**Background**

People who film indoors at home want a flying camera that fits in a hand and is steered from a phone or a 2.4 GHz handset. The product is a compact quadcopter camera drone with bumpers round its rotors. It will knock into furniture, land hard and be repaired at a kitchen table.

**Goals**

- Mass ready to fly: 100 g.
- Full thrust at least 1.8 times the weight.
- At least 5 minutes of hovering on a removable 7.4 V pack, charged outside the craft.
- Video of 1080p at 30 frames a second, recorded on the phone, at up to 50 m.
- The view tilts from 15° above the horizon to straight down, in under 3 seconds.
- The pilot can tell nose from tail by lights.
- A propeller is changed with one small screwdriver, and none can be fitted to a motor that turns the wrong way.

**Constraints**

- With the propellers turning it stays within 185 x 185 mm, and within 55 mm of height.
- It must survive, one at a time:
  - 12 N upward on one foot
  - 10 N sideways anywhere on a bumper
  - 10 N on the lens
  - 50 N from a hand pushing the pack home
- Used indoors, in air of 5 to 40 °C.
- No wire may show outside.
- 50,000 a year.
- The maker has the usual resources of consumer electronics: plastics and rubber moulding, die casting, machining, presswork, wire forming, printing, coating and board assembly, in house or at regular suppliers. Motors, cells, radio modules and fasteners are bought.

---

## What must be lifted, and what lifts it

The mass budget in grams is: body 17, arms and legs 21, guards 7, motors 14.5, propellers 3, boards 11.5, camera unit 6.5, battery 29, small parts 5. That makes 115 g, and cables bring it to about 118 g. This is over the target, so I size the rotors for 118 g.

Each rotor is a direct-drive brushless 1103 outrunner with a 68 mm propeller. At 5,000 rpm/V the motor gives 60 / (2π x 5,000) = 1.91 mN m an ampere.

- **Full throttle:** at 7.4 V and 2.1 A it turns at 5,000 x (7.4 - 2.1 x 0.9) = 27,500 rpm. Of 4.0 mN m, about 3.5 reaches the propeller, or 10 W. If half of that becomes useful flow, thrust is (2 x 1.2 x 0.00363 x 5²)^(1/3) = 0.60 N.
- **Thrust ratio:** four rotors give 2.4 N against a weight of 1.16 N, or 2.1.
- **Hover:** 0.29 N a rotor needs 3.5 x 0.29 / 0.60 = 1.7 mN m, against 2 mN m rated; the 126 g with rings, below, needs 1.8, and about 1.9 at the heavier rear, which leaves little in hand until the balance is mended.

Two bearings of 1.5 x 4 x 2 mm carry each shaft.

## Choices that set the layout

| Question | Chosen | Alternative, and why it loses |
|---|---|---|
| Propeller | 68 mm | 50 mm needs 68/50 = 1.36 times the hover power and leaves about 5.3 minutes. 80 mm sweeps 6 mm further over the tail, where clearance is already only about 1.8 mm |
| Arm root | Held at hull floor and mid frame | On a single 5.6 mm seat, one small screw would have to hold 12 x (36.6 + 2.8) / 2.8 = 169 N of prying |
| Bumper | Partial rail under the blades | A ring outside the tips shields better, but adds up to 2 g a corner, 8 g in all. It must replace the rail all the same, since bare tips can cut, and stop at the body's sides so that frame, boards and canopy can still be lowered in |
| Tilt drive | Servo behind the camera, one gear pair | A 13 mm servo in line reaches 12.1 + 13 = 25 mm from the centre; the nose is only about 20 mm there |

The rotors stand 100 mm apart across and 96 mm along. The turning blades cover 168 x 164 mm, and the hub caps top out at 48 mm.

## Carrying a landing into a thin body

Each arm is a hollow box in two halves, parted at 26 mm above the floor, with the leg on the lower half. The root sits on a hull seat at 19 mm and is pegged and screwed to the mid frame at 35.4 mm. A 12 N landing acts 36.6 mm from the rear root, so floor and frame share a couple of 12 x 36.6 / 16.4 = 27 N.

The hull's posts stop 0.1 mm short in the upper arms, so the root screws draw the arms onto their seats.

## Bumpers that clear the blades

The rails are nylon, 2 mm thick and 5.2 mm high, and swell to 2.9 mm toward the spoke that carries the free end. The front rails run about 2 mm under the blades. Keys fill gaps in the pod wall, and the motor screws clamp the guard's hub under the motor seat.

The propeller is pressed on a flatted spigot and held by one screw through an aluminium cap. Clockwise motors have two flats and anticlockwise ones three, so neither propeller fits the other motor.

## Tilting the camera in a narrow nose

The camera hangs on 3 mm trunnions in a yoke on four silicone dampers. A 20-tooth pinion drives a sector of a 26-tooth wheel.

- **Travel:** 110° of tilt takes 110 x 1.3 = 143° of the servo's 180°.
- **Torque:** the servo stalls at 10 mN m, which is 13 mN m at the camera. A torsion spring that takes up backlash needs 1 to 2 mN m, and 4 mN m is allowed for continuous use.
- **Stops:** two lugs meet a block on the yoke 3° past each end.

## Pack, current and heat

The pack has two cells of 460 mAh at 40C, good for 18 A. Four motors take 8.4 A through a 15 A plug. A full pack would drive 10.4 A, but the controller's cap of 16 W a motor holds that to 4 x 16 / 8.4 = 7.6 A. The pack slides in from the tail between floor guides and roof rails, and two spring leaves latch it. Two hull stops take the push, so the plug does not.

About 1 mm is left between barbs and catches, so that they still drop in when the nylon case has swollen. The cost is that the pack can slip back by that much.

The video board's 1.1 W passes through a soft pad into a black aluminium spreader with fins over the nose vents.

## Pieces and how they are made

At 50,000 a year moulds pay, even for arms and guards that differ at all four corners.

| Pieces | Material | Process and what it asks |
|---|---|---|
| Hull, canopy, button, arms, leg inserts, camera shells and caps, lens hood | ABS | Injection moulded; walls near 1 mm, 0.7° draft; silver parts painted |
| Mid frame | PC-ABS | Injection moulded; stands the spreader's heat |
| Guards, propellers, battery case | PA6 | Injection moulded; gives in a knock; blade edges 0.5 mm blunt so that they fill |
| Yoke halves | PA6-GF30 | Injection moulded along the tilt axis |
| Pinion | Acetal | Injection moulded, gated on its face |
| Button ring | PC | Injection moulded |
| Light and lens windows | PC | Die cut, flat |
| Hub caps, bezel | Aluminium 6061-T6 | Turned in one chucking, hub caps also drilled |
| Heat spreader | Aluminium 5052-H32 | Stamped and folded, anodised |
| Tilt spring | Stainless 301 | Coiled from 0.25 mm wire |
| Thermal pad; barometer cover | Silicone; foam | Die cut |
| Vent meshes | PA6, black | Woven, then die cut |
| Flight, video and light boards | FR4 | Etched, machine placed |

Motors, servo, camera module, flow sensor, Wi-Fi module, cells, antennas, plugs, grommets, feet and screws are bought.

## Wires, assembly and repair

Three motor leads and two light wires run through each hollow arm to one five-way plug. An antenna stands in each front leg, away from the boards. Front and rear plugs on one side can reach each other's sockets, so all four share one pin-out and a swap cannot reverse the lights.

1. Build the arms, the camera unit and the battery aside.
2. Glue the meshes over the hull's nose and side vents. Screw the camera unit, flow sensor and battery plug into the hull, then the arms.
3. Lay the bare mid frame on and draw the leads up through its windows.
4. Fit the spreader, video board and flight board, plugging in each before the next.
5. Fit the canopy. Run each motor alone on a test pack, which shows up any swapped plug, then fit propellers and battery.

## Check against the brief

| Target | Verdict |
|---|---|
| 185 x 185 x 55 mm | Met: 168 x 164 x 48; rings have (185 - 168) / 2 = 8.5 mm a side |
| 100 g | Missed: about 118 g, or 126 g with rings; no cheap saving closes that, so will the buyer take 126 g? |
| Thrust 1.8 times weight | To be tested; worked out at 2.1, or 1.9 with rings, but in level flight the heavy tail cuts these to 1.9 and 1.8, so the balance has to be mended first |
| 5 minutes | To be tested; 2.7 Wh usable at about 23 W gives 7 minutes, or 6.4 with rings |
| 1080p video, 50 m | Module makes 1080p at 30 frames; range to be tested |
| Tilt 15° up to straight down, 3 s | Met: 20° up to 90° down, 110 / 60 = 1.8 s |
| Nose and tail lights | To be tested; white in front, red behind, but brightness and the view from every side are unproven; the upper white light leaves by the front arms' vents, so the mesh due there must be open enough to pass it |
| Propeller change | Keying met by the flats, and one screw holds the propeller; but its hub also grips the spigot by 0.04 mm, so the pull that frees it has to be worked out, and the grip eased if fingers can't manage it |
| 12 N on a foot | To be tested; estimate 33 MPa in the mid frame, which yields near 50 |
| 10 N on a bumper | Missed: an estimated 55 MPa at the rear, in nylon good for about 80 dry but 45 in room air. The rings' section and spokes have to be worked out so that they stay below that and do not bend into the blades |
| 10 N on the lens | Missed off centre: a central push passes through the tilt axis, but one at the bezel's edge turns the camera with 10 x 5.6 = 56 mN m, more than the servo's 13. A clutch in the pinion must carry 4 / 1.3 = 3 mN m, slip below the servo's own 10 and leave the push to the stops; its grip has to be worked out and tried, and the angle then needs resetting |
| 50 N on the pack | To be tested; about 50 / 5 = 10 MPa on the stops |
| 5 to 40 °C | To be tested |
| No visible wire | Missed in part: none runs outside the shells, but leads can be glimpsed in the camera's bay and through the front arms' vents. Bare belly vents would show them too, so black mesh inside the nose and side vents hides them there, at some cost in cooling; the front arms' vents still need the same. In the bay it would foul the camera, so the flex and servo lead are black, and a look from all sides must show whether that hides them |
| 50,000 a year | Met for the mouldings: even at a minute a shot, one mould makes 50,000 in 833 hours. The time to lay and plug the leads by hand has to be worked out |

The first, the second and the last of these weak spots must be cured; the controller limits the third and fourth, and tests must show that this is enough:

- The blades reach past the rails, so a flat wall meets the tips first.
- A guard can be changed only with the canopy and mid frame off and its arm opened. That is long work at a kitchen table, so the rings must be held by screws that can be reached from outside.
- On a full pack a motor would take 2.6 x 8.4 = 22 W against a 16 W rating, so the controller caps it at 16 W; the thrust counted on takes only 7.4 x 2.1 = 15.5 W. Its heating still needs a test.
- Long full throttle in still air would overheat the flight board. The pack lasts 0.46 / 8.4 h = 3.3 minutes at that load, so this too must be measured. A thermistor between the board's motor sockets lets the controller ease the throttle from 75 °C, 10 below what the barometer on it bears, but never below hovering. The test must show that this comes in time.
- The centre of mass lies an estimated 3.4 mm behind the rotors' middle. The rear pair reaches its limit first, at a total of 2 x 0.60 x 96 / (48 + 3.4) = 2.24 N. The rotors have to move back, or weight forward.

Next:

1. Work out and draw the rings, the clutch and the better balance, and draw black mesh inside the front arms' vents. The model that follows has none of these, and all hold up its release.
2. Test heat and loads with them in.
3. Settle the mass with the buyer before moulds are cut.

design.py (build123d, millimetres) builds the pieces and their assembly, and ends with product, the parts list, where each made piece names the folder of its shop programs. Its other words: bodies: what moves as one, the first standing still; joins: how the copies of a body hold; joints: a tree, each at 0 in the pose drawn; after: joints that move first; holds_by: the pair that keeps a setting, or hand, or load; couples: gears, screws, belts and cables; followers: pushed along until they touch; springs: their two ends; cables: drawn only; order: each copy with the way it comes from, and how far; show: about six seconds of the product at work; comes_out: pulls right out; limbs: a latch, tab or flap that bends as part of its piece; yearly: how many are made in a year; spec: the ratings, loads, sizes and flows of such a product; drives: what moves each axis; tools: tool points with their payload; balances: it walks, flies, swims or balances. Part 1 of 3:

FILE: design.py
"""Palm-sized camera quadcopter: four direct-drive rotors and a tilting nose camera. The nose points to -y."""

import functools
import math
from types import SimpleNamespace as Sizes

from build123d import *


ADD, CUT, KEEP = Mode.ADD, Mode.SUBTRACT, Mode.INTERSECT
SIDES = (1, -1)
WALL, LOWER_WALL = 1.0, 0.9  # the thinner one is for the arms' floors and the legs
DRAFT = math.tan(math.radians(0.7))
PLAY, LEAD_IN = 0.1, 0.3

# Thread-forming screws 1.4 and their bosses
SCREW_D, PILOT_D, CLEAR_D, WELL_D = 1.4, 1.1, 1.6, 3.2
POST_D, SEAT_D, BOSS_D, SEAT_DEPTH = 3.4, 3.6, 5.4, 0.9

# Body: half outlines (x, y) from nose to tail, and heights above the floor
RIM = [(0, -52), (10, -51.4), (17.5, -48.8), (22, -42), (24.1, -30), (24.6, -15), (24.2, 0), (24, 20), (23.4, 40), (20.5, 51.5), (13, 55.3), (0, 56)]
CREST = [(0, -43.8), (6.5, -43.5), (10.8, -42), (13, -38), (14.3, -29), (15.3, -15), (15.6, 0), (14.4, 20), (12.4, 38), (10.6, 46.5), (7, 48.3), (0, 48.6)]
BELLY = [(0, -33.2), (10, -33.2), (18, -33), (22, -30.5), (23.1, -24), (23.2, -15), (22.9, 0), (22.7, 20), (22.1, 39), (19.5, 50.3), (12.5, 54), (0, 54.7)]
BELLY_Z, CHIN_Z, HULL_Z, FRAME_Z, SHOULDER_Z, CREST_Z = 17.5, 28, 35.4, 36.7, 38.2, 46
FLOOR_Z = BELLY_Z + WALL
HULL_ROWS = [(HULL_Z, 0), (32.5, 0.3), (30, 0.9), (CHIN_Z, 2.3)]  # (z, inset from the rim)
BELLY_ROWS = [(31, 0), (20, 0.5), (BELLY_Z, 2)]
DECK_Y, DECK_Z, DECK_R_ALONG, DECK_R_ACROSS = 3, 45.1, 415, 200
PANEL, PANEL_RISE = [(9.7, 4), (8.3, 52)], 0.9  # the panel's edge from where it leaves the deck to the tail, and its height there
SCOOP_R, SCOOP = 8.5, [(30, -8, 46), (27.7, -2, 45.2), (25.9, 5, 46.1), (25.3, 20, 46.3), (25, 33, 45.9), (24.7, 46, 45.5), (24.7, 59, 45.4)]
CHEEK_Y, CHEEK_X, CHEEK_FOOT_X = -42.8, 15.8, 14.3
BAY_X, BAY_Y = 12.5, (-47.5, -34.3)
CANOPY_SCREWS, CANOPY_POST_Z = [(15.5, -45.3), (16.6, 45)], 32
# Slots that bare the pack's floor; vents under the cooling fins, under the wire galleries and in the canopy's tail
PACK_SLOTS_Y, PACK_SLOT, VENT_W = [-3, 3, 9, 15, 21, 33, 39, 45], (17, 4), 2
NOSE_VENTS_Y, NOSE_VENT_X, GALLERY_VENTS_Y, GALLERY_VENT_X = (-26.6, -23.4), 16, [*range(-6, 16, 3), 34, 37, 40], (12.2, 19)
TAIL_VENTS_X, TAIL_VENT_Y = range(-9, 10, 3), (52.2, 54.2)
# Black meshes on the hull's floor hide the leads behind the nose and gallery vents: width, length and middle (x, y)
MESH_T, NOSE_MESH, SIDE_MESH, TAIL_MESH = 0.2, (33.2, 6.1, 0, -25.15), (7.3, 23.8, 15.35, 4.5), (7.3, 8.6, 15.35, 37)

# Button
BUTTON_Y, BUTTON_Z, BUTTON_D, RING_D, RING_SEAT_Z = 34.3, 44.6, 5.6, 8.6, 43.1
TAB_LENGTH, TAB_WIDTH, TAB_Z, TAB_PIN_D, TAB_ROOT_D = 14, 4, (40.9, 42.2), 1.6, 4.6  # with the switch it takes about 3 N
SWITCH_H, SWITCH_TRAVEL, SWITCH_GAP = 1.6, 0.15, 0.35  # Omron B3U, and the button's free travel above it

# Arms, each in its own frame: the origin under the rotor, x along the arm toward the body
ROTOR_X = 50
FRONT = Sizes(y=-48, angle=138, half=5.9, side_wall=1, flare=0.055, end=46, post=(20.6, -29), tie=(19.7, -24.7), blades=45, spin=-1)
REAR = Sizes(y=48, angle=220, half=5.8, side_wall=1.1, flare=0, end=42, post=(20.6, 26.2), tie=(19.7, 22), blades=136, spin=1)
ARM_Z, SEAM_Z, POD_Z, ROOT_Z, ROOT_X = 19, 26, 34, HULL_Z, 17.3
# A root is screwed down on the hull's seat at its post, pegged to the mid frame there and screwed to it at its tie: floor and frame take its moment as a couple
ROOT_SEAT_D, PEG_D, PEG_L, TIE_Z = 5.6, 3.2, 2.5, 30.8
POD_R, WELL_R, SEAT_Z, POD_BLEND = 9, 7.9, 31, 3
FRONT_EAVES_Z, FRONT_TOP_Z, FRONT_STEP_X, FRONT_KNEE, FRONT_HEEL_Y = 33, 36.4, 24.9, 28, -37.4
VENTS_X, VENT = [14.6, 18.3, 24.2], (1.9, 2.7)
FAIRING_END_X, FAIRING_TOP, FAIRING_SLOPE = 27.5, [(8, 37.2), (31, 38.9)], 52  # top: (along the arm, z)
WINDOW_T = 0.5
ARM_SCREW = (10.6, -2.7)
LIGHT_AT, LIGHT_Z, LIGHT_BOARD, LIGHT_HOLE = (17.5, 1.5), 23.2, (14, 5, 0.8), 2.5
LIGHT_PADS, LED_X, LIGHT_SLOT = (10, 0.9), 5, (4.6, 3)  # one LED shines up, one down through a slot in the arm's floor
LEAD_SLOT, LEADS_Y, LEAD_D = (4.6, 6.4, 9), [3.5, 2.5, 1.5], 0.9  # the slot (from, to, width) lets a motor's plug through

# Legs
LEG = [(POD_R, SEAM_Z), (8.75, ARM_Z), (7.3, 0.4)]  # (radius, z)
LEG_FLOOR_Z, INSERT_Z, FOOT_D, FOOT_H = 15, 1.5, 8, 2
FRONT_BORE_R, COVER_ANGLE, COVER_Z, SLOT_Z, NOTCH_ANGLE, NOTCH_Z = 6.3, 45, 20.2, 22.3, 65, 11.6
REAR_BORE_R, FIN_BORE_R, CORE_R, CORE_STEP_Z, FIN_ANGLE = 5.7, 6.1, 5, 11.4, 76
ANTENNA_X, ANTENNA_Z, ANTENNA_D, ANTENNA_L = -4.6, 3.2, 2.2, 10.5  # the paint round it is free of metal flake

# Guards, about the rotor axis. A spoke: its key's two angles in the pod, its root angle, its width, where it meets the rail (x, y), its top and bottom there, its flare a side
RAIL_W, RAIL_H, SPOKE_ROOT_Z, KEY_Z, SPOKE_KNEE = 2, 5.2, (27.8, 32.6), 32.7, 5.5
END_POST_D, NIB = 2.6, (1.4, 0.8)  # a rear rail begins with a round post and ends with a nib: its length and height
RAIL_SWELL, SWELL_OFFSET = 0.9, 3.5  # toward the spoke that carries the free end, the rail thickens inward
HUB_PLATE_R, HUB_PLATE_T, HUB_WEB_H, SPOKE_WALL, CORED_SPOKE = 5.4, 1.2, 3.6, 1, 2.8  # wider spokes are hollow below
FRONT_GUARD = Sizes(centre=(-1.3, 6.5), r=31.2, arc=(-97, 19), z=36.6, swell=-58,
                    spokes=[((-71, -35), -53, 4.6, (15.6, -18.5), 39.6, 31.6, 1.8), ((40, 78), 74, 3, (28, 14.2), 39.2, 35.6, 0.6)])
REAR_GUARD = Sizes(centre=(1, -0.8), r=31.6, arc=(-19, 102), z=28.8, swell=52,
                   spokes=[((-28, -4), -16, 2.4, (30.6, -8.6), 31.4, 28.4, 0.4), ((30, 58), 44, 3.4, (23.2, 20.2), 31.8, 28.4, 1.2)])

# Motors 1103, from the underside of the base; three M1.4 on a 6.6 circle
BELL_D, BELL_Z, MOTOR_BASE, MOTOR_PCD, MOTOR_SCREW_L = 14, (2.3, 10.3), (13.4, 1.8), 6.6, 4
STATOR_D, STATOR_Z, STATOR_TEETH, MAGNETS, SHAFT_D = 11, (4, 7), 9, 12, 1.5
BEARING, BEARINGS_Z = (1.5, 4, 2), (1, 5.6)  # 681X
PILOT_RIBS, KEY_RIB, KEY_R, RIB_W = (75, 228, 310), 100, 5.8, 1.1  # in the pod, three ribs centre the base and a lower one enters its notch
# The propeller is pressed on the spigot. Clockwise ones have two flats and anticlockwise ones three, so neither goes on the other's motor
SPIGOT_D, SPIGOT_FLAT_R, SPIGOT_Z, SPIGOT_GRIP, CW_FLATS, CCW_FLATS = 3.2, 1.25, 45.5, 0.04, 2, 3
MOTOR_KV, WINDING_OHMS, MOTOR_AMPS = 5000, 0.9, 2.6  # rpm a volt; with its leads; at full throttle on a full pack, without the controller's cap

# Propellers. A blade's row: radius, leading edge, trailing edge, middle height, slope, thickness
HUB_D, HUB_Z, CAP_Z, CAP_SPIGOT = 7.2, (41.7, 47), 48, (4.4, 1.2)
CAP_BORE, CAP_SCREW_D, CAP_SCREW_L, CAP_CHAMFER, CAP_HOLES, CAP_HOLE_D, CAP_HOLE_PCD = (3.4, 1.4), 1.8, 4, 0.15, 6, 0.9, 5.4
BLADE = [(2.6, 1.7, -2.1, 44.6, 0.72, 1.9), (6, 2.9, -3.7, 44.6, 0.56, 1.4), (10, 3.7, -4.7, 44.7, 0.45, 1.2), (16, 4, -5, 44.9, 0.35, 1.1),
         (23, 3.6, -4.6, 45.2, 0.25, 1), (29, 3, -3.6, 45.3, 0.2, 0.95), (33.9, 2.3, -2.5, 45.3, 0.18, 0.9)]
NECK, NECK_Z = [(0, 3), (1.3, 3), (1.3, 4.4), (0.9, 5.2), (0, 5.6)], 45.5  # the round stub at a blade's root
BLADE_LAND = 0.5  # blunt edges that a mould fills, and blades that pass 2 above the front rails

# Camera, in its own frame: x the tilt axis, z the line of sight
TILT_AT, TILT_UP, TILT_DOWN = (0, -45, 19.5), 20, 90
BARREL_R, BARREL_X, CAP_X, LENS_BARREL_R, LENS_BARREL_Z = 5.1, 8, 10.6, 5.5, 5.3
BEZEL_D, BEZEL_LIP_D, BEZEL_Z, BEZEL_CHAMFER, LENS_WINDOW_D, LENS_WINDOW_Z = 11.2, 9.4, 7.1, 0.2, 9.8, 6.2
STUB_R, STUB_FLAT, TRUNNION_D, HOOD_R = 4.1, 3.3, 3, 4.4
STUB_X, ROOM_X, DOWELS_X = {1: 9.5, -1: 8.7}, (-6, 7), (-7.35, 8.25)  # the left stub is shorter, to leave room for the spring
SENSOR, SENSOR_Z, HOLDER_D, LENS_NOSE_D = 6, (-2, 1), 5.8, 6.4  # 6 x 6 head of a 1/5 inch sensor, with an M5 lens in its holder
FLEX_TAIL = 4.2  # 13 ways at 0.3

# Tilt drive and yoke
MODULE, SECTOR_TEETH, PINION_TEETH, BACKLASH, MESH_ANGLE = 0.5, 26, 20, 0.1, 30
GEAR_CENTRES = MODULE * (SECTOR_TEETH + PINION_TEETH) / 2
SERVO_Y = TILT_AT[1] + GEAR_CENTRES * math.cos(math.radians(MESH_ANGLE))
SERVO_Z = TILT_AT[2] + GEAR_CENTRES * math.sin(math.radians(MESH_ANGLE))
SERVO, SERVO_TOP_X, PINION_X, SERVO_SHAFT = (13, 13.5, 6.2), 7.4, (8.2, 10.3), (3, 2.4)
YOKE_X, YOKE_POSTS, YOKE_JOINT_X = (10.9, 12.1), [(-43, 31), (-21.8, 25.2)], 8.6
YOKE = [(-47.6, 16.9, 2.5), (-42.4, 16.9, 2.2), (-40.5, 20.6, 2), (-19, 20.6, 3), (-17.2, 31.5, 0.5), (-39, 31.5, 1), (-41, 33.8, 1.5), (-45.8, 33.8, 2)]
# A torsion spring in the left cap keeps the teeth on one flank and the trunnions on one side: 1 N mm looking up, 2 N mm looking down
SPRING = Sizes(wire=0.25, r=3.7, turns=3, pitch=0.27, bend=0.5, tang=0.4, angle=60, preload=105, x=-10.75, recess_r=4.25, recess=0.95, hole=1)
STOP_ANGLE, STOP_HALF, STOP_R, LUG_R, LUG_WIDTH, OVERRUN = 75, 8, (5.35, 7.2), 6, 14, 3  # two lugs on that cap meet a block on the yoke, 3 degrees past each end of the tilt
DAMPER_X, DAMPERS_Y, DAMPER_Z = 14.3, (-36, -20), 29.5
GROMMET = Sizes(bore=2, waist=3, flange=4.2, lip=1, h=3)  # M2 flight-controller grommet
DAMPER_SHOULDER, DAMPER_THREAD = 2.7, 3.5  # the screw's shoulder stops it when the grommet is squeezed by a tenth

# Boards
BOARD_Z, FLIGHT_T, VIDEO_Z, VIDEO_T = FRAME_Z + GROMMET.lip, 1, FRAME_Z + 0.7, 0.8
FLIGHT_X, FLIGHT_Y, FLIGHT_TAIL_X, FLIGHT_HOLES = 16, (-16.5, 48.5), 13, [(13.2, -13.4), (13.2, 32)]
VIDEO_X, VIDEO_Y, VIDEO_NOSE_X, VIDEO_HOLE = 15.5, (-46.5, -23), 9.5, (12.6, -33.6)
ARM_SOCKET_X, ARM_SOCKETS_Y, ARM_PITCH, ARM_PLUG_X = 10.4, (-1.5, 12.1), 1.5, 15.6  # Molex Pico-Lock 1.5
LIGHT_PINS = (1, 5)  # the lights' 5 V and their switched return, the same on all four arm plugs
FLIGHT_SOCKET_Y, FLIGHT_LINK_X, FLOW_SOCKET_X = -11.7, -7.2, 7.2  # JST SH
VIDEO_SOCKET_X, VIDEO_SOCKET_Y, FLEX_SOCKET_Y = 11.9, -27, -25.6  # link and servo face outward; Hirose FH26 for the flex
WIFI_Y, WIFI, WIFI_JACK = -38, (15.4, 2.4), (5, -33.3)
RADIO_JACK, BAROMETER_AT, THERMISTOR_AT = (-12, 25.5), (7.5, 44.5), (0, 5.3)
SPREADER_T, SPREADER_BEND_R, PAD_T = 0.3, 0.6, 0.5
FIN_X, FIN_Y, FIN_Z, APRON_X, APRON_Y, APRON_Z = 15, (-30.2, -23.6), 20.4, 8, -47.6, 29.8  # the spreader's two fins and its apron: inner faces and lower edges
FRAME_WINDOWS = [[(10.2, -48.6), (10.2, -25.5)], [(10.8, -22.6), (10.8, -10.4)], [(21.2, -8.8), (21.2, 18), (16.4, 18), (16.4, 23), (13.6, 28.5)], [(10, 31), (10, 52.8)]]  # halves
FRAME_SIDE_WINDOWS, FRAME_RIM, FRAME_POCKET = [(13.6, -30.8, 16.4, -23), (16, -20.5, 21.4, -10.6), (12.4, -42, 19.6, -36.6), (12, 35, 20.8, 42), (12, 48, 17.5, 51)], 2.6, 0.3

# Battery and flow module
CELL, CELL_Y = (17, 57, 6.5), -2.8
TRAY_X, TRAY_Y, TRAY_Z, CASE_WALL, THUMB_WALL, NOSE_R = 9.8, (-9, 55.4), (FLOOR_Z + PLAY, 33.6), 0.7, 1, 2.2
LEAF_X, LEAF_Y, LEAF_Z, LEAF_ROOT, BARB, GRIP, CATCH_Y = (11.7, 13.4), (41, 63), 25.6, 2.6, 1, 1, 51.8
PACK_PLAY, PACK_STOP_Z = 0.4, 21.5  # along the bay, from case to plug
CATCH_PLAY = 0.9  # from barb to catch: room for the barb's swing and for the nylon case to swell
GUIDE_X, GUIDE_H, ROOF_X, ROOF_Z = 9.73, 2, (6.4, 7.6), (TRAY_Z[1] + CASE_WALL + 0.2, 36.1)  # floor guides in the hull and roof rails on the mid frame, both the bay's whole length
BULKHEAD_Y, BULKHEAD_Z = -3.7, 28  # between the pack's socket and its cells
POWER_Y, POWER_Z, POWER_X, POWER_EAR, POWER_LEAD_X = (-13.5, TRAY_Y[0] - PACK_PLAY), (24.3, 29.7), 4.5, (12.2, -11.5, 26.3, 1.4), 1.7  # an ear: its hole (x, y), underside, thickness
BLADES_X, POWER_BLADE, BLADE_Z, FUNNEL, CONTACT_DEPTH = (2.5, 0, -2.5), (0.6, 4.7, 3), 27, 0.6, 1.2  # plus (red lead), cell middle, minus (black lead)
POWER_PAD_Y = -12.1
FLOW_Y, FLOW_Z, FLOW, FLOW_SCREW_X, FLOW_EYES = -14.4, 22, (20, 9.4, 0.8), 8, [(-2.7, 4.4), (3, 3.6)]


# ---------------------------------------------------------------- sketches and features

def polar(r, degrees, about=(0, 0)):
    return about[0] + r * math.cos(math.radians(degrees)), about[1] + r * math.sin(math.radians(degrees))


def both(points):
    return [(side * x, y) for x, y in points for side in SIDES]


def rect(x0, y0, x1, y1, r=0):
    return [(x0, y0, r), (x1, y0, r), (x1, y1, r), (x0, y1, r)]


def sector(first, last, r=20, about=(0, 0)):
    """A wedge from one angle round to another, reaching well past r."""
    return [about, *(polar(1.3 * r, first + (last - first) * k / 3, about) for k in range(4))]


def corner(before, at, after, r):
    """Start, middle and end of the arc of radius r that rounds a corner."""
    u, v = (before - at).normalized(), (after - at).normalized()
    half = math.acos(max(-1, min(1, u.dot(v)))) / 2
    return at + u * (r / math.tan(half)), at + (u + v).normalized() * (r / math.sin(half) - r), at + v * (r / math.tan(half))


def shape(points, z=0, inset=0, on=Plane.XY):
    """A sketch through corners (x, y) or (x, y, radius), drawn in by inset."""
    p = [Vector(q[0], q[1], z) for q in points]
    ring = lambda items: zip(items[-1:] + items[:-1], items, items[1:] + items[:1])
    up = Vector(0, 0, math.copysign(1, sum(b.cross(c).Z for _, b, c in ring(p))))
    normals = [(up.cross(b - a).normalized(), up.cross(c - b).normalized()) for a, b, c in ring(p)]
    p = [b + (m + n) * (inset / (1 + m.dot(n))) for b, (m, n) in zip(p, normals)]
    arcs = [corner(*three, q[2]) if len(q) > 2 and q[2] else (three[1],) for three, q in zip(ring(p), points)]
    edges = []
    for arc, following in zip(arcs, arcs[1:] + arcs[:1]):
        edges += [Edge.make_three_point_arc(*arc)] * (len(arc) > 1) if len(arc) > 1 else []
        edges.append(Edge.make_line(arc[-1], following[0]))
    return Face(Wire(edges)).moved(on.location)


def outline(half, z, inset=0, like=None):
    """A smooth sketch, symmetric about x = 0, through a half outline; like: the outline that it is lofted with."""
    closed = lambda h: [Vector(x, y, z) for x, y in h + [(-x, y) for x, y in h[-2:0:-1]]]
    points, guide, run = closed(half), closed(like or half), [0]
    for a, b in zip(guide, guide[1:] + guide[:1]):
        run.append(run[-1] + (b - a).length)
    curve = Edge.make_spline(points, periodic=True, parameters=run)
    ways = [curve.geom_adaptor().DN(s, 1) for s in run[:-1]]
    points = [p + Vector(-w.Y(), w.X(), 0).normalized() * inset for p, w in zip(points, ways)]
    curve, n = Edge.make_spline(points, periodic=True, parameters=run).geom_adaptor(), len(points)
    ways, points = [Vector(curve.DN(s, 1)) for s in run], points + points[:1]
    marks = [0, 4, len(half) - 4, len(half) - 1, n - len(half) + 4, n - 4, n]
    return Face(Wire([Edge.make_spline(points[a:b + 1], [ways[a], ways[b]], parameters=run[a:b + 1], scale=False) for a, b in zip(marks, marks[1:])]))


def stack(points, rows, mode=ADD, on=Plane.XY):
    """One outline lofted through rows (z, inset)."""
    loft([shape(points, z, inset, on) for z, inset in rows], ruled=True, mode=mode)


def pad(points, z0, z1, inset=0, draft=DRAFT, mode=ADD, on=Plane.XY):
    """An outline extruded from z0 to z1, narrowing by its draft."""
    if draft:
        stack(points, [(z0, inset), (z1, inset + draft * abs(z1 - z0))], mode, on)
    else:
        extrude(shape(points, z0, inset, on), z1 - z0, dir=on.z_dir, mode=mode)


def turn(profile, places=((0, 0),), mode=ADD, on=Plane.XY):
    """A profile (r, z) revolved about upright axes."""
    for x, y in places:
        frame = Plane(on.from_local_coords((x, y, 0)), x_dir=on.x_dir, z_dir=-on.y_dir)
        revolve(shape(profile, on=frame), Axis(frame.origin, on.z_dir), mode=mode)


def boss(places, d, z0, z1, draft=DRAFT, mode=ADD, on=Plane.XY, lead=0):
    """Round bosses of diameter d at z0, narrowing toward z1, where lead is the chamfer."""
    r1, back = d / 2 - draft * abs(z1 - z0), math.copysign(lead, z1 - z0)
    turn([(0, z0), (d / 2, z0), *([(r1 + draft * lead, z1 - back)] if lead else []), (r1 - lead, z1), (0, z1)], places, mode, on)


def hole(places, d, z0, z1, draft=0, on=Plane.XY, lead=0):
    """Holes from z0 to z1, with a lead-in at z0."""
    down = math.copysign(lead, z1 - z0)
    turn([(0, z0), (d / 2 + lead, z0), *([(d / 2, z0 + down)] if lead else []), (d / 2 - draft * abs(z1 - z0), z1), (0, z1)], places, CUT, on)


def pilot(places, z0, z1, on=Plane.XY):
    hole(places, PILOT_D + 0.04, z0, z1, DRAFT, on, lead=0.2)


def flatted(d, across):
    """A round outline with one flat."""
    with BuildSketch() as sketch:
        Circle(d / 2)
        with Locations((0, across / 2 - d / 2)):
            Rectangle(2 * d, across, mode=KEEP)
    return sketch.sketch


def spigot(flats, grip=0):
    """A propeller's seat: round, with evenly spaced flats."""
    with BuildSketch() as sketch:
        Circle((SPIGOT_D - grip) / 2)
        with PolarLocations(SPIGOT_FLAT_R - grip / 2 + 0.5, flats, 90):
            Rectangle(1, SPIGOT_D, mode=CUT)
    return sketch.sketch


def spun(points, degrees):
    """An outline turned about the origin."""
    return [(*polar(math.hypot(*p[:2]), math.degrees(math.atan2(p[1], p[0])) + degrees), *p[2:]) for p in points]


def whole(half):
    """An outline from its right half."""
    return half + [(-p[0], *p[1:]) for p in half[::-1]]


def mirrored(piece, plane=Plane.XZ):
    with BuildPart() as other:
        add(piece.mirror(plane))
    return other.part


ALONG_X = Plane.YZ  # sketch (y, z), extruded along x
MIDDLE = [(0, 0)]


# ---------------------------------------------------------------- body

def deck_section(y, drop):
    """The crowned top at y with its raised centre panel, lowered by drop."""
    (x0, y0), (x1, y1) = PANEL
    edge, rise = x0 + (x1 - x0) * (y - y0) / (y1 - y0) - drop / 4, PANEL_RISE * max(0, y - y0) / (y1 - y0)
    at = lambda x, up=0: Vector(x, y, DECK_Z - drop + up - (y - DECK_Y) ** 2 / (2 * DECK_R_ALONG) - x ** 2 / (2 * DECK_R_ACROSS))
    foot, low = edge + 0.9, lambda x: Vector(x, y, 30)
    return Face(Wire([Edge.make_three_point_arc(at(-28), at(-20), at(-foot)), Edge.make_line(at(-foot), at(-edge, rise)), Edge.make_three_point_arc(at(-edge, rise), at(0, rise), at(edge, rise)),
                      Edge.make_line(at(edge, rise), at(foot)), Edge.make_three_point_arc(at(foot), at(20), at(28)), *Wire.make_polygon([at(28), low(28), low(-28), at(-28)], close=False).edges()]))


@functools.cache
def canopy_body(inset):
    """The canopy as one solid, or what lies inset inside it."""
    with BuildPart() as roof:
        loft([deck_section(y, inset) for y in range(-56, 65, 15)])
    with BuildPart() as canopy:
        loft([outline(RIM, FRAME_Z - inset, inset * 0.9), outline(RIM, SHOULDER_Z - inset * 0.4, inset + 0.25), outline(CREST, CREST_Z + 0.5 - inset * 0.4, inset + 0.5, RIM)], ruled=True)
        add(roof.part, mode=KEEP)
        for side in SIDES:
            loft([Face(Wire.make_circle(SCOOP_R + inset, Plane((side * x, y, z), x_dir=(0, 0, 1), z_dir=(0, 1, 0)))) for x, y, z in SCOOP], mode=CUT)
    return canopy.part


@functools.cache
def make_canopy():
    button, pin = [(0, BUTTON_Y)], [(0, BUTTON_Y - TAB_LENGTH)]
    with BuildPart() as inside:
        boss(both(CANOPY_SCREWS), POST_D + 0.3, CREST_Z, CANOPY_POST_Z, lead=LEAD_IN)
        boss(button, RING_D + 2.6, CREST_Z, RING_SEAT_Z)
        boss(pin, 2.3, CREST_Z, TAB_Z[1])
        boss(pin, TAB_PIN_D, TAB_Z[1], TAB_Z[0] - 0.3, lead=LEAD_IN)
    with BuildPart() as room:
        add(canopy_body(WALL))
        add(inside.part, mode=CUT)
    with BuildPart() as canopy:
        add(canopy_body(0))
        add(room.part, mode=CUT)
        add(inside.part.split(Plane.XY.offset(FRAME_Z), keep=Keep.BOTTOM))
        pilot(both(CANOPY_SCREWS), CANOPY_POST_Z, CANOPY_POST_Z + 7.5)
        hole(button, RING_D + 2 * PLAY, RING_SEAT_Z, CREST_Z + 1, lead=0.2)
        for x in TAIL_VENTS_X:
            pad(rect(x - VENT_W / 2, TAIL_VENT_Y[0], x + VENT_W / 2, TAIL_VENT_Y[1], 0.5), FRAME_Z + 0.3, CREST_Z, draft=0, mode=CUT)
    return canopy.part


@functools.cache
def make_button_ring():
    r, bore, under = RING_D / 2, BUTTON_D / 2 + 0.2, TAB_Z[1]
    with BuildPart() as ring:
        turn([(bore, under), (r + 0.9, under), (r + 0.9, RING_SEAT_Z), (r, RING_SEAT_Z), (r, BUTTON_Z - 0.2), (r - 0.2, BUTTON_Z), (bore + 0.2, BUTTON_Z), (bore, BUTTON_Z - 0.2)])
    return ring.part


@functools.cache
def make_button():
    r, (z0, z1), root, tip = BUTTON_D / 2, TAB_Z, [(0, -TAB_LENGTH)], BOARD_Z + FLIGHT_T + SWITCH_H + SWITCH_GAP
    with BuildPart() as button:
        turn([(0, z0), (r + 0.7, z0), (r + 0.7, z1), (r, z1), (r - 0.03, BUTTON_Z - 0.4), (r - 0.4, BUTTON_Z - 0.1), (0, BUTTON_Z - 0.1)])
        pad(rect(-TAB_WIDTH / 2, -TAB_LENGTH, TAB_WIDTH / 2, 0), z0, z1, draft=0)  # spring tab
        boss(root, TAB_ROOT_D, z0, z1, 0)
        hole(MIDDLE, BUTTON_D - 1.8, z0, BUTTON_Z - 1.1, DRAFT)
        boss(MIDDLE, 1.6, BUTTON_Z - 1.1, tip, lead=0.2)
        hole(root, TAB_PIN_D + PLAY, z0, z1)
    return button.part


@functools.cache
def hull_body(inset):
    """The hull as one solid, or what lies inset inside it."""
    lift = [1, 0, 0.4, 1]
    with BuildPart() as hull:
        loft([outline(RIM, z + inset * up, i + inset * (0.6 if z == CHIN_Z else 0.95 if z == HULL_Z else 1)) for (z, i), up in zip(HULL_ROWS, lift)])
        loft([outline(BELLY, z + inset * up, i + inset * (0.55 if z == BELLY_Z else 1)) for (z, i), up in zip(BELLY_ROWS, (0.5, 0.3, 1))], ruled=True)
        top, foot = rect(-CHEEK_X, CHEEK_Y, CHEEK_X, -24, 1.2), rect(-CHEEK_FOOT_X, CHEEK_Y + 0.3, CHEEK_FOOT_X, -24.3, 1.2)
        loft([shape(top, CHIN_Z + 0.5 + inset, inset), shape(foot, BELLY_Z + inset, inset)], ruled=True)
    return hull.part


def arm_place(arm, side=1):
    return Location((side * ROTOR_X, arm.y, 0), (0, 0, arm.angle if side > 0 else 180 - arm.angle))


def on_craft(arm, x, y, side=1):
    """A point of an arm's frame, in the craft's."""
    p = (arm_place(arm, side) * Location((x, side * y, 0))).position
    return p.X, p.Y


def on_arm(arm, x, y):
    """A point of the craft's frame, in the right arm's."""
    p = (arm_place(arm).inverse() * Location((x, y, 0))).position
    return p.X, p.Y


def arm_notch(arm, side):
    return [(*on_craft(arm, *p[:2], side), *p[2:]) for p in arm_plan(arm)]


def canopy_wells(grow=0, mode=ADD):
    for at in both(CANOPY_SCREWS):
        boss([at], BOSS_D + 0.4 + 2 * grow, BELLY_Z - 1, CANOPY_POST_Z + SEAT_DEPTH + grow * 2.8, mode=mode)


def battery_door():
    """The stepped opening in the tail: (outline, sill height) for the case, flared as a lead-in, and for its leaves. The step keeps an upturned pack out."""
    x = LEAF_X[1] + 0.25
    return [(whole([(GUIDE_X - 0.3, 48), (GUIDE_X + 1.3, 62)]), FLOOR_Z), (rect(-x, 48.5, x, 62), LEAF_Z - 0.3)]


def hull_vents():
    slot = lambda x0, x1, y, w: rect(x0, y - w / 2, x1, y + w / 2, 0.6)
    return [*(slot(-PACK_SLOT[0] / 2, PACK_SLOT[0] / 2, y, PACK_SLOT[1]) for y in PACK_SLOTS_Y), *(slot(-NOSE_VENT_X, NOSE_VENT_X, y, VENT_W) for y in NOSE_VENTS_Y),
            *(slot(side * GALLERY_VENT_X[0], side * GALLERY_VENT_X[1], y, VENT_W) for y in GALLERY_VENTS_Y for side in SIDES)]


@functools.cache
def make_hull():
    posts, wells = both([FRONT.post, REAR.post]), both(CANOPY_SCREWS)
    dampers, flow, power = both([(DAMPER_X, y) for y in DAMPERS_Y]), both([(FLOW_SCREW_X, FLOW_Y)]), both([POWER_EAR[:2]])
    ear_y, ear_z = POWER_EAR[1:3]
    with BuildPart() as room:
        add(hull_body(WALL))
        canopy_wells(mode=CUT)
        boss(dampers, POST_D + 0.2, BELLY_Z, DAMPER_Z, mode=CUT)
        boss(flow, POST_D, BELLY_Z, FLOW_Z, mode=CUT)
        boss(power, POST_D + 0.1, BELLY_Z, ear_z, mode=CUT)
        pad(rect(-ROOT_X + 0.3, FRONT.post[1] - 0.5, ROOT_X - 0.3, FRONT.post[1] + 0.5), BELLY_Z, FLOOR_Z + 1.3, mode=CUT)  # floor ribs between the arms' seats
        for side in SIDES:
            pad(rect(side * (GUIDE_X + 0.5), REAR.post[1] - 0.5, side * (ROOT_X - 0.3), REAR.post[1] + 0.5), BELLY_Z, FLOOR_Z + 1.3, mode=CUT)
            pad(rect(side * GUIDE_X, TRAY_Y[0], side * (GUIDE_X + WALL), TRAY_Y[1]), BELLY_Z, FLOOR_Z + GUIDE_H, mode=CUT)  # battery guides
            gusset = lambda end: rect(side * (GUIDE_X + 0.7), ear_y, side * (GUIDE_X + 1.7), end)  # braces the post of the battery plug
            loft([shape(gusset(TRAY_Y[0] + 7), BELLY_Z), shape(gusset(TRAY_Y[0]), ear_z - 0.3, 0.1)], ruled=True, mode=CUT)
            pad(rect(side * (FLOW_SCREW_X - 1.3), FLOW_Y, side * (FLOW_SCREW_X - 0.2), TRAY_Y[0] + PLAY), BELLY_Z, PACK_STOP_Z, mode=CUT)  # stops that take the push on the battery
            pad(rect(side * (LEAF_X[1] - 0.5), CATCH_Y, side * (LEAF_X[1] + 1.8), 57), BELLY_Z, TRAY_Z[1], mode=CUT)  # catches for the battery's barbs
            pad(rect(side * DAMPER_X, DAMPERS_Y[0] - 1.2, side * ROOT_X, DAMPERS_Y[0] + 1.2), BELLY_Z, DAMPER_Z - 0.3, mode=CUT)
    with BuildPart() as hull:
        add(hull_body(0))
        add(room.part, mode=CUT)
        pad(rect(-BAY_X, BAY_Y[0], BAY_X, BAY_Y[1]), BELLY_Z - 1, CHIN_Z + 2, draft=0, mode=CUT)
        for arm in (FRONT, REAR):
            for side in SIDES:
                pad(arm_notch(arm, side), ARM_Z, HULL_Z + 1, -0.05, -DRAFT, CUT)
        boss(posts, ROOT_SEAT_D, BELLY_Z, ARM_Z, 0)  # the arms' seats and posts
        boss(posts, POST_D + PLAY, ARM_Z, SEAM_Z + SEAT_DEPTH - PLAY, lead=LEAD_IN)  # a little short, so that the screw draws the arm onto its seat
        pilot(posts, SEAM_Z + SEAT_DEPTH - PLAY, SEAM_Z - 3.8)
        pilot(dampers, DAMPER_Z, DAMPER_Z - 4.2)
        pilot(flow, FLOW_Z, FLOOR_Z - 0.2)
        pilot(power, ear_z, ear_z - 4.3)
        hole(wells, WELL_D + 0.35, BELLY_Z - 1, CANOPY_POST_Z - WALL, DRAFT)
        hole(wells, SEAT_D, CANOPY_POST_Z + SEAT_DEPTH, CANOPY_POST_Z, lead=0.2)
        hole(wells, CLEAR_D, CANOPY_POST_Z, CANOPY_POST_Z - WALL)
        for door, sill in battery_door():
            pad(door, sill, HULL_Z + 1, draft=-DRAFT, mode=CUT)
        for x, d in FLOW_EYES:
            hole([(x, FLOW_Y)], d + 1, BELLY_Z, FLOOR_Z)
        for vent in hull_vents():
            pad(vent, BELLY_Z, FLOOR_Z, draft=0, mode=CUT)
    return hull.part


def vent_mesh(width, length, *_):
    """Woven cloth, drawn as a plain sheet without its openings."""
    with BuildPart() as sheet:
        pad(rect(-width / 2, -length / 2, width / 2, length / 2, 0.5), 0, MESH_T, draft=0)
    return sheet.part


@functools.cache
def make_nose_mesh():
    return vent_mesh(*NOSE_MESH)


@functools.cache
def make_side_mesh():
    return vent_mesh(*SIDE_MESH)


@functools.cache
def make_tail_mesh():
    return vent_mesh(*TAIL_MESH)


def frame_windows():
    middle = [whole([(x, y, 1) for x, y in half]) for half in FRAME_WINDOWS]
    return middle + [rect(side * x0, y0, side * x1, y1, 1) for x0, y0, x1, y1 in FRAME_SIDE_WINDOWS for side in SIDES]


@functools.cache
def make_mid_frame():
    """Its rim is the band between canopy and hull."""
    flight, video, pegs, ties = both(FLIGHT_HOLES), both([VIDEO_HOLE]), both([FRONT.post, REAR.post]), both([FRONT.tie, REAR.tie])
    under, (low, high), first, last = HULL_Z + FRAME_POCKET, ROOF_Z, FRAME_WINDOWS[1][-1][1], TRAY_Y[1]
    with BuildPart() as lips:
        extrude(outline(RIM, HULL_Z, WALL + 0.3), 1.5, dir=(0, 0, -1))
        extrude(outline(RIM, HULL_Z, 2 * WALL + 0.3), 1.5, dir=(0, 0, -1), mode=CUT)
        pad(rect(-30, -6, 30, 12), HULL_Z - 2, HULL_Z, draft=0, mode=KEEP)
    with BuildPart() as frame:
        extrude(outline(RIM, HULL_Z, 0.15), FRAME_Z - HULL_Z, dir=(0, 0, 1))
        extrude(outline(RIM, HULL_Z, FRAME_RIM), FRAME_POCKET, dir=(0, 0, 1), mode=CUT)
        add(lips.part)
        pad(rect(-5, RIM[0][1] + 1.5, 5, RIM[0][1] + 2.5), HULL_Z, HULL_Z - 1.5)
        boss(flight, POST_D, under, FRAME_Z - DAMPER_THREAD - 0.7)
        boss(video, POST_D, under, HULL_Z - 1.7)
        boss(video, POST_D, FRAME_Z, VIDEO_Z)
        boss(pegs + ties, 4.8, under, ROOT_Z, 0)  # pads that bear on the arms' roots
        boss(pegs, PEG_D, ROOT_Z, ROOT_Z - PEG_L, lead=0.5)
        for window in frame_windows():
            pad(window, HULL_Z, FRAME_Z, draft=0, mode=CUT)
        for side in SIDES:  # roof rails over the battery, ramped at the door and sunk clear of the flight board's parts
            pad([(first, low), (last - 3, low), (last, HULL_Z), (last, high), (first, high)], side * ROOF_X[0], side * ROOF_X[1], draft=0, on=ALONG_X)
        hole(both(CANOPY_SCREWS), POST_D + 0.4, FRAME_Z, HULL_Z, lead=LEAD_IN)
        hole(ties, CLEAR_D, FRAME_Z, ROOT_Z)
        pilot(flight, FRAME_Z, FRAME_Z - DAMPER_THREAD - 0.7)
        pilot(video, VIDEO_Z, HULL_Z - 1.7)
    return frame.part


# ---------------------------------------------------------------- arms and legs

def half_width(arm, x):
    return arm.half + arm.flare * x


def arm_plan(arm, more=0):
    """The right arm seen from above, its open root longer by more."""
    end, (cos, sin) = arm.end + more, polar(1, arm.angle)
    inner = (end, (ROTOR_X + end * cos - ROOT_X) / sin)
    if arm is FRONT:
        return [(0, arm.half), (FRONT_KNEE, half_width(arm, FRONT_KNEE), 3), on_arm(arm, ROOT_X, FRONT_HEEL_Y), inner, (end, -half_width(arm, end)), (0, -arm.half)]
    return [(0, arm.half), (end, arm.half), inner, ((ROOT_X - ROTOR_X - arm.half * sin) / cos, -arm.half), (0, -arm.half)]


def inboard(arm, x):
    """All that lies nearer to the craft's middle than x, seen from above in the arm's frame."""
    return [on_arm(arm, *p[:2]) for p in rect(0, arm.y - 45, x, arm.y + 45)]


def root_mouth(arm):
    """Squares off the end of the root's inner wall, beside the opening for the wires."""
    y, way = on_craft(arm, *arm_plan(arm)[-3])[1], math.copysign(1, -arm.y)
    return [on_arm(arm, *p[:2]) for p in rect(ROOT_X - 0.5, y - way * 0.3, ROOT_X + 2, y + way * 2)]


def fairing_top(x):
    (x0, z0), (x1, z1) = FAIRING_TOP
    return z0 + (z1 - z0) * (x - x0) / (x1 - x0)


def fairing_side(z, inset=0):
    return REAR.half - 0.3 - (z - POD_Z) / math.tan(math.radians(FAIRING_SLOPE)) - inset / math.sin(math.radians(FAIRING_SLOPE))


def arm_roof(arm, inset):
    """All that lies under an upper arm's top."""
    with BuildPart() as fairing:
        if arm is REAR:
            sections = []
            for x in (3, 37):
                z0, z1 = POD_Z - inset - 0.2, fairing_top(x) - inset
                sections.append(shape([(fairing_side(z0, inset + WINDOW_T), z0), (fairing_side(z1, inset + WINDOW_T), z1), (-fairing_side(z1, inset), z1), (-fairing_side(z0, inset), z0)], x, on=ALONG_X))
            loft(sections, ruled=True)
            pad(inboard(arm, FAIRING_END_X + inset), POD_Z - 2, 41, draft=-2 * DRAFT, mode=CUT)
    with BuildPart() as roof:
        if arm is FRONT:
            section = lambda w: [(w + 2, SEAM_Z - 3), (w + 2, FRONT_EAVES_Z - 2), (w + FRONT_EAVES_Z - FRONT_TOP_Z, FRONT_TOP_Z, 5 - inset)]
            loft([shape(section(w) + [(-p[0], *p[1:]) for p in section(w)[::-1]], x, inset, ALONG_X) for x in (-1, 50) for w in [half_width(arm, x)]], ruled=True)
            pad(inboard(arm, FRONT_STEP_X + inset), ROOT_Z - inset, 40, draft=0, mode=CUT)
        else:
            pad(rect(-1, -9, 50, 9), SEAM_Z - 3, POD_Z - inset, draft=0)
            add(fairing.part)
        extrude(outline(RIM, SEAM_Z - 2, 0.15 + inset).moved(arm_place(arm).inverse()), ROOT_Z - inset - SEAM_Z + 2, dir=(0, 0, 1))
    return roof.part


def arm_bosses(arm, d, z0, z1, mode):
    """The two screw bosses, the outer one tied to the arm's side."""
    x, y = ARM_SCREW
    pad([(x - d / 2, y + d / 2, d / 2 - 0.3), (x + d / 2, y + d / 2, d / 2 - 0.3), (x + d / 2, -9), (x - d / 2, -9)], z0, z1, mode=mode)
    boss([on_arm(arm, *arm.post)], d, z0, z1, mode=mode)


def pod_blends(arm, rows):
    """The fillets between pod and arm, lofted through rows (z, the pod's radius, the arm's inset)."""
    for side in SIDES:
        sections = []
        for z, r, inset in rows:
            r, half = r - 0.03, half_width(arm, WELL_R) - inset - 0.03
            x = math.sqrt(r ** 2 - half ** 2)
            foot = polar(2, math.degrees(math.atan2(half, x)) + 90, (x, half))
            sections.append(shape([(p[0], side * p[1], *p[2:]) for p in (foot, (x, half, POD_BLEND), (x + 2, half), (x + 2, half - 0.5), (foot[0] - 1.5, foot[1] - 1.5))], z))
        loft(sections, ruled=True)


def upper_room(arm, inset):
    """The hollow of an upper arm, inset from its outside and open below."""
    roof = arm_roof(arm, inset)
    with BuildPart() as room:
        pad(arm_plan(arm, 1.4), SEAM_Z - 1, 40, inset * arm.side_wall / WALL - DRAFT)
        pad(root_mouth(arm), SEAM_Z - 1, 40)
        add(roof, mode=KEEP)
        boss(MIDDLE, 2 * (WELL_R + inset * 1.15), 41, SEAT_Z - inset, mode=CUT)
        boss(MIDDLE, 2 * (POD_R - inset), SEAM_Z - 1, SEAT_Z - inset)
    return room.part


def guard_of(arm):
    return FRONT_GUARD if arm is FRONT else REAR_GUARD


def guard_keys(arm):
    return [sector(a - arm.angle, b - arm.angle, 9) for (a, b), *_ in guard_of(arm).spokes]


def motor_screws():
    return [polar(MOTOR_PCD / 2, 60 + 120 * k) for k in range(3)]


def motor_rib(angle, r, height):
    """A rib on the motor's seat, from the well's wall in to r, its top ramped as a lead-in."""
    profile = [(r, SEAT_Z - 0.2), (WELL_R + 0.3, SEAT_Z - 0.2), (WELL_R + 0.3, SEAT_Z + height), (r + 0.5, SEAT_Z + height), (r, SEAT_Z + height - 0.5)]
    pad(profile, -RIB_W / 2, RIB_W / 2, draft=0, on=Plane.XZ.rotated((0, 0, angle)))


def upper_arm(arm):
    roof, screws, web = arm_roof(arm, 0), [ARM_SCREW, on_arm(arm, *arm.post)], SEAM_Z + SEAT_DEPTH
    tie, (x0, x1, width) = [on_arm(arm, *arm.tie)], LEAD_SLOT
    with BuildPart() as room:
        add(upper_room(arm, WALL))
        arm_bosses(arm, BOSS_D + 0.5, 41, SEAM_Z - 1, CUT)
        boss(tie, POST_D + 0.2, 41, TIE_Z, mode=CUT)
    with BuildPart() as upper:
        stack(arm_plan(arm), [(SEAM_Z, 0.2), (SEAM_Z + 0.2, 0), (40, 14 * DRAFT)])
        add(roof, mode=KEEP)
        turn([(0, SEAM_Z), (POD_R - 0.2, SEAM_Z), (POD_R, SEAM_Z + 0.2), (POD_R - PLAY, POD_Z - 0.3), (POD_R - 0.4, POD_Z), (0, POD_Z)])
        pod_blends(arm, [(SEAM_Z + 0.2, POD_R, 0), (FRONT_EAVES_Z - 0.6 if arm is FRONT else POD_Z - 0.3, POD_R - PLAY, PLAY)])
        add(room.part, mode=CUT)
        hole(MIDDLE, 2 * WELL_R + 0.1, 41, SEAT_Z, DRAFT)
        for angle in PILOT_RIBS:
            motor_rib(angle, (MOTOR_BASE[0] + PLAY) / 2, MOTOR_BASE[1])
        motor_rib(KEY_RIB, KEY_R, 1)
        hole(MIDDLE, 3.4, SEAT_Z, SEAT_Z - WALL)  # room for the shaft's end
        hole(motor_screws(), CLEAR_D, SEAT_Z, SEAT_Z - WALL)
        pad(rect(x0, -width / 2, x1, width / 2, 0.3), SEAT_Z, SEAT_Z - WALL, draft=0, mode=CUT)
        for key in guard_keys(arm):
            add(key_notch(key, PLAY), mode=CUT)
        hole(screws, WELL_D + 0.24, 41, web + WALL, DRAFT)
        hole(screws, POST_D + 0.05, SEAM_Z, web, lead=LEAD_IN)
        hole(screws, CLEAR_D, web, web + WALL)
        pilot(tie, ROOT_Z, TIE_Z)
        for opening in arm_openings(arm):
            pad(opening, FRONT_EAVES_Z - 1 if arm is FRONT else POD_Z - 2, 41, draft=0, mode=CUT)
    return upper.part


def arm_openings(arm):
    """The front arm's vents, or the rear arm's light slot."""
    if arm is REAR:
        return [rect(19, 2.6, 24.5, 4.2)]
    return [rect(x - VENT[0] / 2, y - VENT[1], x + VENT[0] / 2, y) for x in VENTS_X for y in [half_width(arm, x) - 1.25]]


def key_notch(key, play):
    """The gap in a pod's wall that one of the guard's keys fills."""
    with BuildPart() as notch:
        turn([(WELL_R - 0.2, SEAM_Z - 1), (POD_R + 1.5, SEAM_Z - 1), (POD_R + 1.5, KEY_Z + play), (WELL_R - 0.2, KEY_Z + play)])
        pad(key, SEAM_Z - 1, KEY_Z + 1, -play - 8 * DRAFT, mode=KEEP)
    return notch.part


def leg_profile(inset, z0):
    """The leg's outside (r, z) from the seam down to z0."""
    (r1, z1), (r2, z2) = LEG[1:]
    return [(LEG[0][0] - inset, SEAM_Z), (r1 - inset, z1), (r2 + (r1 - r2) * (z0 - z2) / (z1 - z2) - inset, z0)]


def lower_room(arm, inset):
    """The hollow of a lower arm, inset from its outside and open above."""
    floor, thin = LEG_FLOOR_Z + inset, inset * LOWER_WALL / WALL
    with BuildPart() as room:
        stack(arm_plan(arm, 1.4), [(SEAM_Z + 1, inset - DRAFT), (ARM_Z + thin + 0.3, inset + 6 * DRAFT), (ARM_Z + thin, inset + 0.35)])
        turn([(0, SEAM_Z + 1), (POD_R - thin, SEAM_Z + 1), *leg_profile(thin, floor), (0, floor)])
    return room.part


def cover_gap():
    """The window in a front leg that the insert's cover fills."""
    with BuildPart() as gap:
        pad(sector(180 - COVER_ANGLE, 180 + COVER_ANGLE, 10), -1, SLOT_Z, -0.3)
        hole(MIDDLE, 2 * FRONT_BORE_R - 0.6, -1, SLOT_Z + 1, DRAFT)
    return gap.part

def lower_arm(arm):
    post, (length, width, _), (lx, ly) = [on_arm(arm, *arm.post)], LIGHT_BOARD, LIGHT_AT
    rest, foot = lx - LIGHT_HOLE + length - 2.5, LEG[2]
    with BuildPart() as room:
        add(lower_room(arm, WALL))
        boss(post, BOSS_D + 0.2, ARM_Z, SEAM_Z + 2, mode=CUT)
        boss([LIGHT_AT], POST_D, ARM_Z, LIGHT_Z, mode=CUT)
        pad(rect(ARM_SCREW[0] - 1.2, -9, ARM_SCREW[0] + 1.2, ARM_SCREW[1]), ARM_Z, SEAM_Z - 0.3, mode=CUT)
        pad(rect(rest, ly - width / 2 - 1.25, rest + WALL, 9), ARM_Z, LIGHT_Z + 0.8, mode=CUT)
        pad(rect(rest - 1, ly - width / 2 - 2 * PLAY, rest + 2, ly + width / 2 + 2 * PLAY), LIGHT_Z, LIGHT_Z + 1, draft=0)
    with BuildPart() as lower:
        pad(arm_plan(arm), SEAM_Z, ARM_Z + 0.6)
        stack(arm_plan(arm), [(ARM_Z + 0.6, (SEAM_Z - ARM_Z - 0.6) * DRAFT), (ARM_Z, 0.65)])
        turn([(0, SEAM_Z), *leg_profile(0, foot[1] + 0.4), (foot[0] - 0.3, foot[1]), (0, foot[1])])
        pod_blends(arm, [(SEAM_Z, POD_R, 0), (ARM_Z + 0.6, LEG[1][0], PLAY)])
        add(room.part, mode=CUT)
        boss([ARM_SCREW], POST_D + PLAY, ARM_Z + 0.7, SEAM_Z + SEAT_DEPTH, lead=LEAD_IN)
        pilot([ARM_SCREW], SEAM_Z + SEAT_DEPTH, SEAM_Z - 3.8)
        pilot([LIGHT_AT], LIGHT_Z, ARM_Z + 0.4)
        hole(post, POST_D + 2 * PLAY, ARM_Z, SEAM_Z + 1, DRAFT, lead=LEAD_IN)
        pad(rect(lx + LED_X - LIGHT_SLOT[0] / 2, ly - LIGHT_SLOT[1] / 2, lx + LED_X + LIGHT_SLOT[0] / 2, ly + LIGHT_SLOT[1] / 2, 1), ARM_Z, ARM_Z + LOWER_WALL, draft=0, mode=CUT)
        hole(MIDDLE, 2 * (FRONT_BORE_R if arm is FRONT else REAR_BORE_R), foot[1], LEG_FLOOR_Z, DRAFT)
        hole(MIDDLE, CLEAR_D, LEG_FLOOR_Z, LEG_FLOOR_Z + WALL)
        if arm is FRONT:
            add(cover_gap(), mode=CUT)
            pad(sector(180 - NOTCH_ANGLE, 180 + NOTCH_ANGLE, 10), -1, NOTCH_Z, mode=CUT)
            pad(rect(-7, -1.1, ANTENNA_X + 1.1, 1.1, 0.6), LEG_FLOOR_Z, LEG_FLOOR_Z + WALL, draft=0, mode=CUT)  # way for the antenna's cable and plug
        else:
            hole(MIDDLE, 2 * FIN_BORE_R, foot[1], LEG_FLOOR_Z - 2, DRAFT)
            pad(sector(-FIN_ANGLE, FIN_ANGLE, 10), -1, LEG_FLOOR_Z, mode=CUT)
    return lower.part


@functools.cache
def make_front_upper_arm_right():
    return upper_arm(FRONT)


@functools.cache
def make_rear_upper_arm_right():
    return upper_arm(REAR)


@functools.cache
def make_front_lower_arm_right():
    return lower_arm(FRONT)


@functools.cache
def make_rear_lower_arm_right():
    return lower_arm(REAR)


def make_front_upper_arm_left():
    return mirrored(make_front_upper_arm_right())


def make_rear_upper_arm_left():
    return mirrored(make_rear_upper_arm_right())


def make_front_lower_arm_left():
    return mirrored(make_front_lower_arm_right())


def make_rear_lower_arm_left():
    return mirrored(make_rear_lower_arm_right())


def insert_boss():
    """An insert's screw boss and the seat of its foot"""
    boss(MIDDLE, POST_D + 0.2, FOOT_H, LEG_FLOOR_Z)
    pilot(MIDDLE, LEG_FLOOR_Z, LEG_FLOOR_Z - 4.8)
    hole(MIDDLE, FOOT_D + 0.3, INSERT_Z, FOOT_H)


def front_insert_body(inset):
    """A cup inside the front leg, with the cover that stands in the leg's window."""
    floor, top = (FOOT_H + inset, COVER_Z + 1) if inset else (INSERT_Z, COVER_Z)
    r = FRONT_BORE_R - 0.3 - inset
    with BuildPart() as cover:
        turn([(0, top), (leg_profile(inset, top)[2][0], top), leg_profile(inset, floor)[2], (0, floor)])
        pad(sector(180 - COVER_ANGLE, 180 + COVER_ANGLE, 10), top, floor, 0.1 + inset, mode=KEEP)
    with BuildPart() as body:
        add(cover.part)
        boss(MIDDLE, 2 * r, LEG_FLOOR_Z + inset, floor)
    return body.part


def insert_relief():
    """The cup's hidden side is cut down to a ring"""
    return sector(-100, 100, 10), FOOT_H + 3, COVER_Z + 1


@functools.cache
def make_front_leg_insert():
    with BuildPart() as insert:
        add(front_insert_body(0))
        add(front_insert_body(WALL), mode=CUT)
        hole(MIDDLE, 2 * FRONT_BORE_R + 1.2, COVER_Z + 1, LEG_FLOOR_Z, DRAFT)
        pad(*insert_relief(), draft=-DRAFT, mode=CUT)
        insert_boss()
        boss([(ANTENNA_X, 0)], ANTENNA_D + 2, FOOT_H + 0.5, FOOT_H + 4)  # the antenna's socket
        pad(rect(-6.9, -1.6, 0, 1.6), FOOT_H + 0.5, FOOT_H + 3.8)
        hole([(ANTENNA_X, 0)], ANTENNA_D + PLAY, FOOT_H + 4, ANTENNA_Z, lead=LEAD_IN)
    return insert.part


@functools.cache
def make_rear_leg_insert():
    r, step = CORE_R, CORE_STEP_Z
    with BuildPart() as insert:
        turn([(0, INSERT_Z), (r - 0.4, INSERT_Z), (r - 0.13, INSERT_Z + 0.4), (r, step), (r + 0.35, step), (r + 0.4, LEG_FLOOR_Z), (0, LEG_FLOOR_Z)])
        hole(MIDDLE, 2 * r - 1.8, LEG_FLOOR_Z, FOOT_H + 0.9, DRAFT)
        insert_boss()
    return insert.part


def window_place(side):
    """The light window lies on the fairing's forward slope: x along the arm, y up the slope."""
    z = POD_Z + 0.05
    flat = Location((0, side * fairing_side(z, WINDOW_T), z), (180 - FAIRING_SLOPE if side > 0 else FAIRING_SLOPE, 0, 0))
    return arm_place(REAR, side) * flat * Location((0, 0, -WINDOW_T if side > 0 else 0))


def window_outline():
    up = lambda x: (fairing_top(x) - POD_Z - 0.35) / math.sin(math.radians(FAIRING_SLOPE))
    return [(6.6, 0, 0.5), (33.5, 0, 0.5), (30.4, up(30.4), 0.5), (8, up(8), 0.5)]


@functools.cache
def make_light_window():
    with BuildPart() as window:
        pad(window_outline(), 0, WINDOW_T, draft=0)
    return window.part


# ---------------------------------------------------------------- guards

def spoke_stations(guard, spoke):
    """For root, knee and tip: a plane across the spoke, the heights of its bottom, its parting line and its top, and its flare."""
    _, angle, _, meets, top, bottom, flare = spoke
    root, meets = Vector(*polar(POD_R - 2, angle)), Vector(*meets)
    along, length = (meets - root).normalized(), (meets - root).length
    across = lambda s: Plane(root + along * s, x_dir=Vector(0, 0, 1).cross(along), z_dir=along)
    height = lambda s, at_root, at_rail: at_root + (at_rail - at_root) * s / length
    station = lambda s, mid, wider: (across(s), height(s, SPOKE_ROOT_Z[0], bottom), mid, height(s, SPOKE_ROOT_Z[1], top), wider)
    return station(0, SEAT_Z - WALL - HUB_PLATE_T, 0), station(length - SPOKE_KNEE, guard.z, 0), station(length + 2.5, guard.z, 1.3 * flare)


def spoke_core(guard, spoke, wall):
    """The slot that hollows a spoke from below, as far as the rail."""
    (root, _, _, root_top, _), _, (tip, _, _, tip_top, _) = spoke_stations(guard, spoke)
    length, w = (tip.origin - root.origin).length, spoke[2] / 2 - wall
    under = lambda s: root_top + (tip_top - root_top) * s / length - wall
    with BuildPart() as core:
        loft([shape([(w + 0.06, SEAM_Z), (w - 0.06, under(s)), (0.06 - w, under(s)), (-w - 0.06, SEAM_Z)], s, on=root) for s in (3.1 + wall, length)], ruled=True)
        boss([guard.centre], 2 * (guard.r - RAIL_W - RAIL_SWELL + 0.7 - wall), SEAM_Z - 1, guard.z + RAIL_H, mode=KEEP)
    return core.part
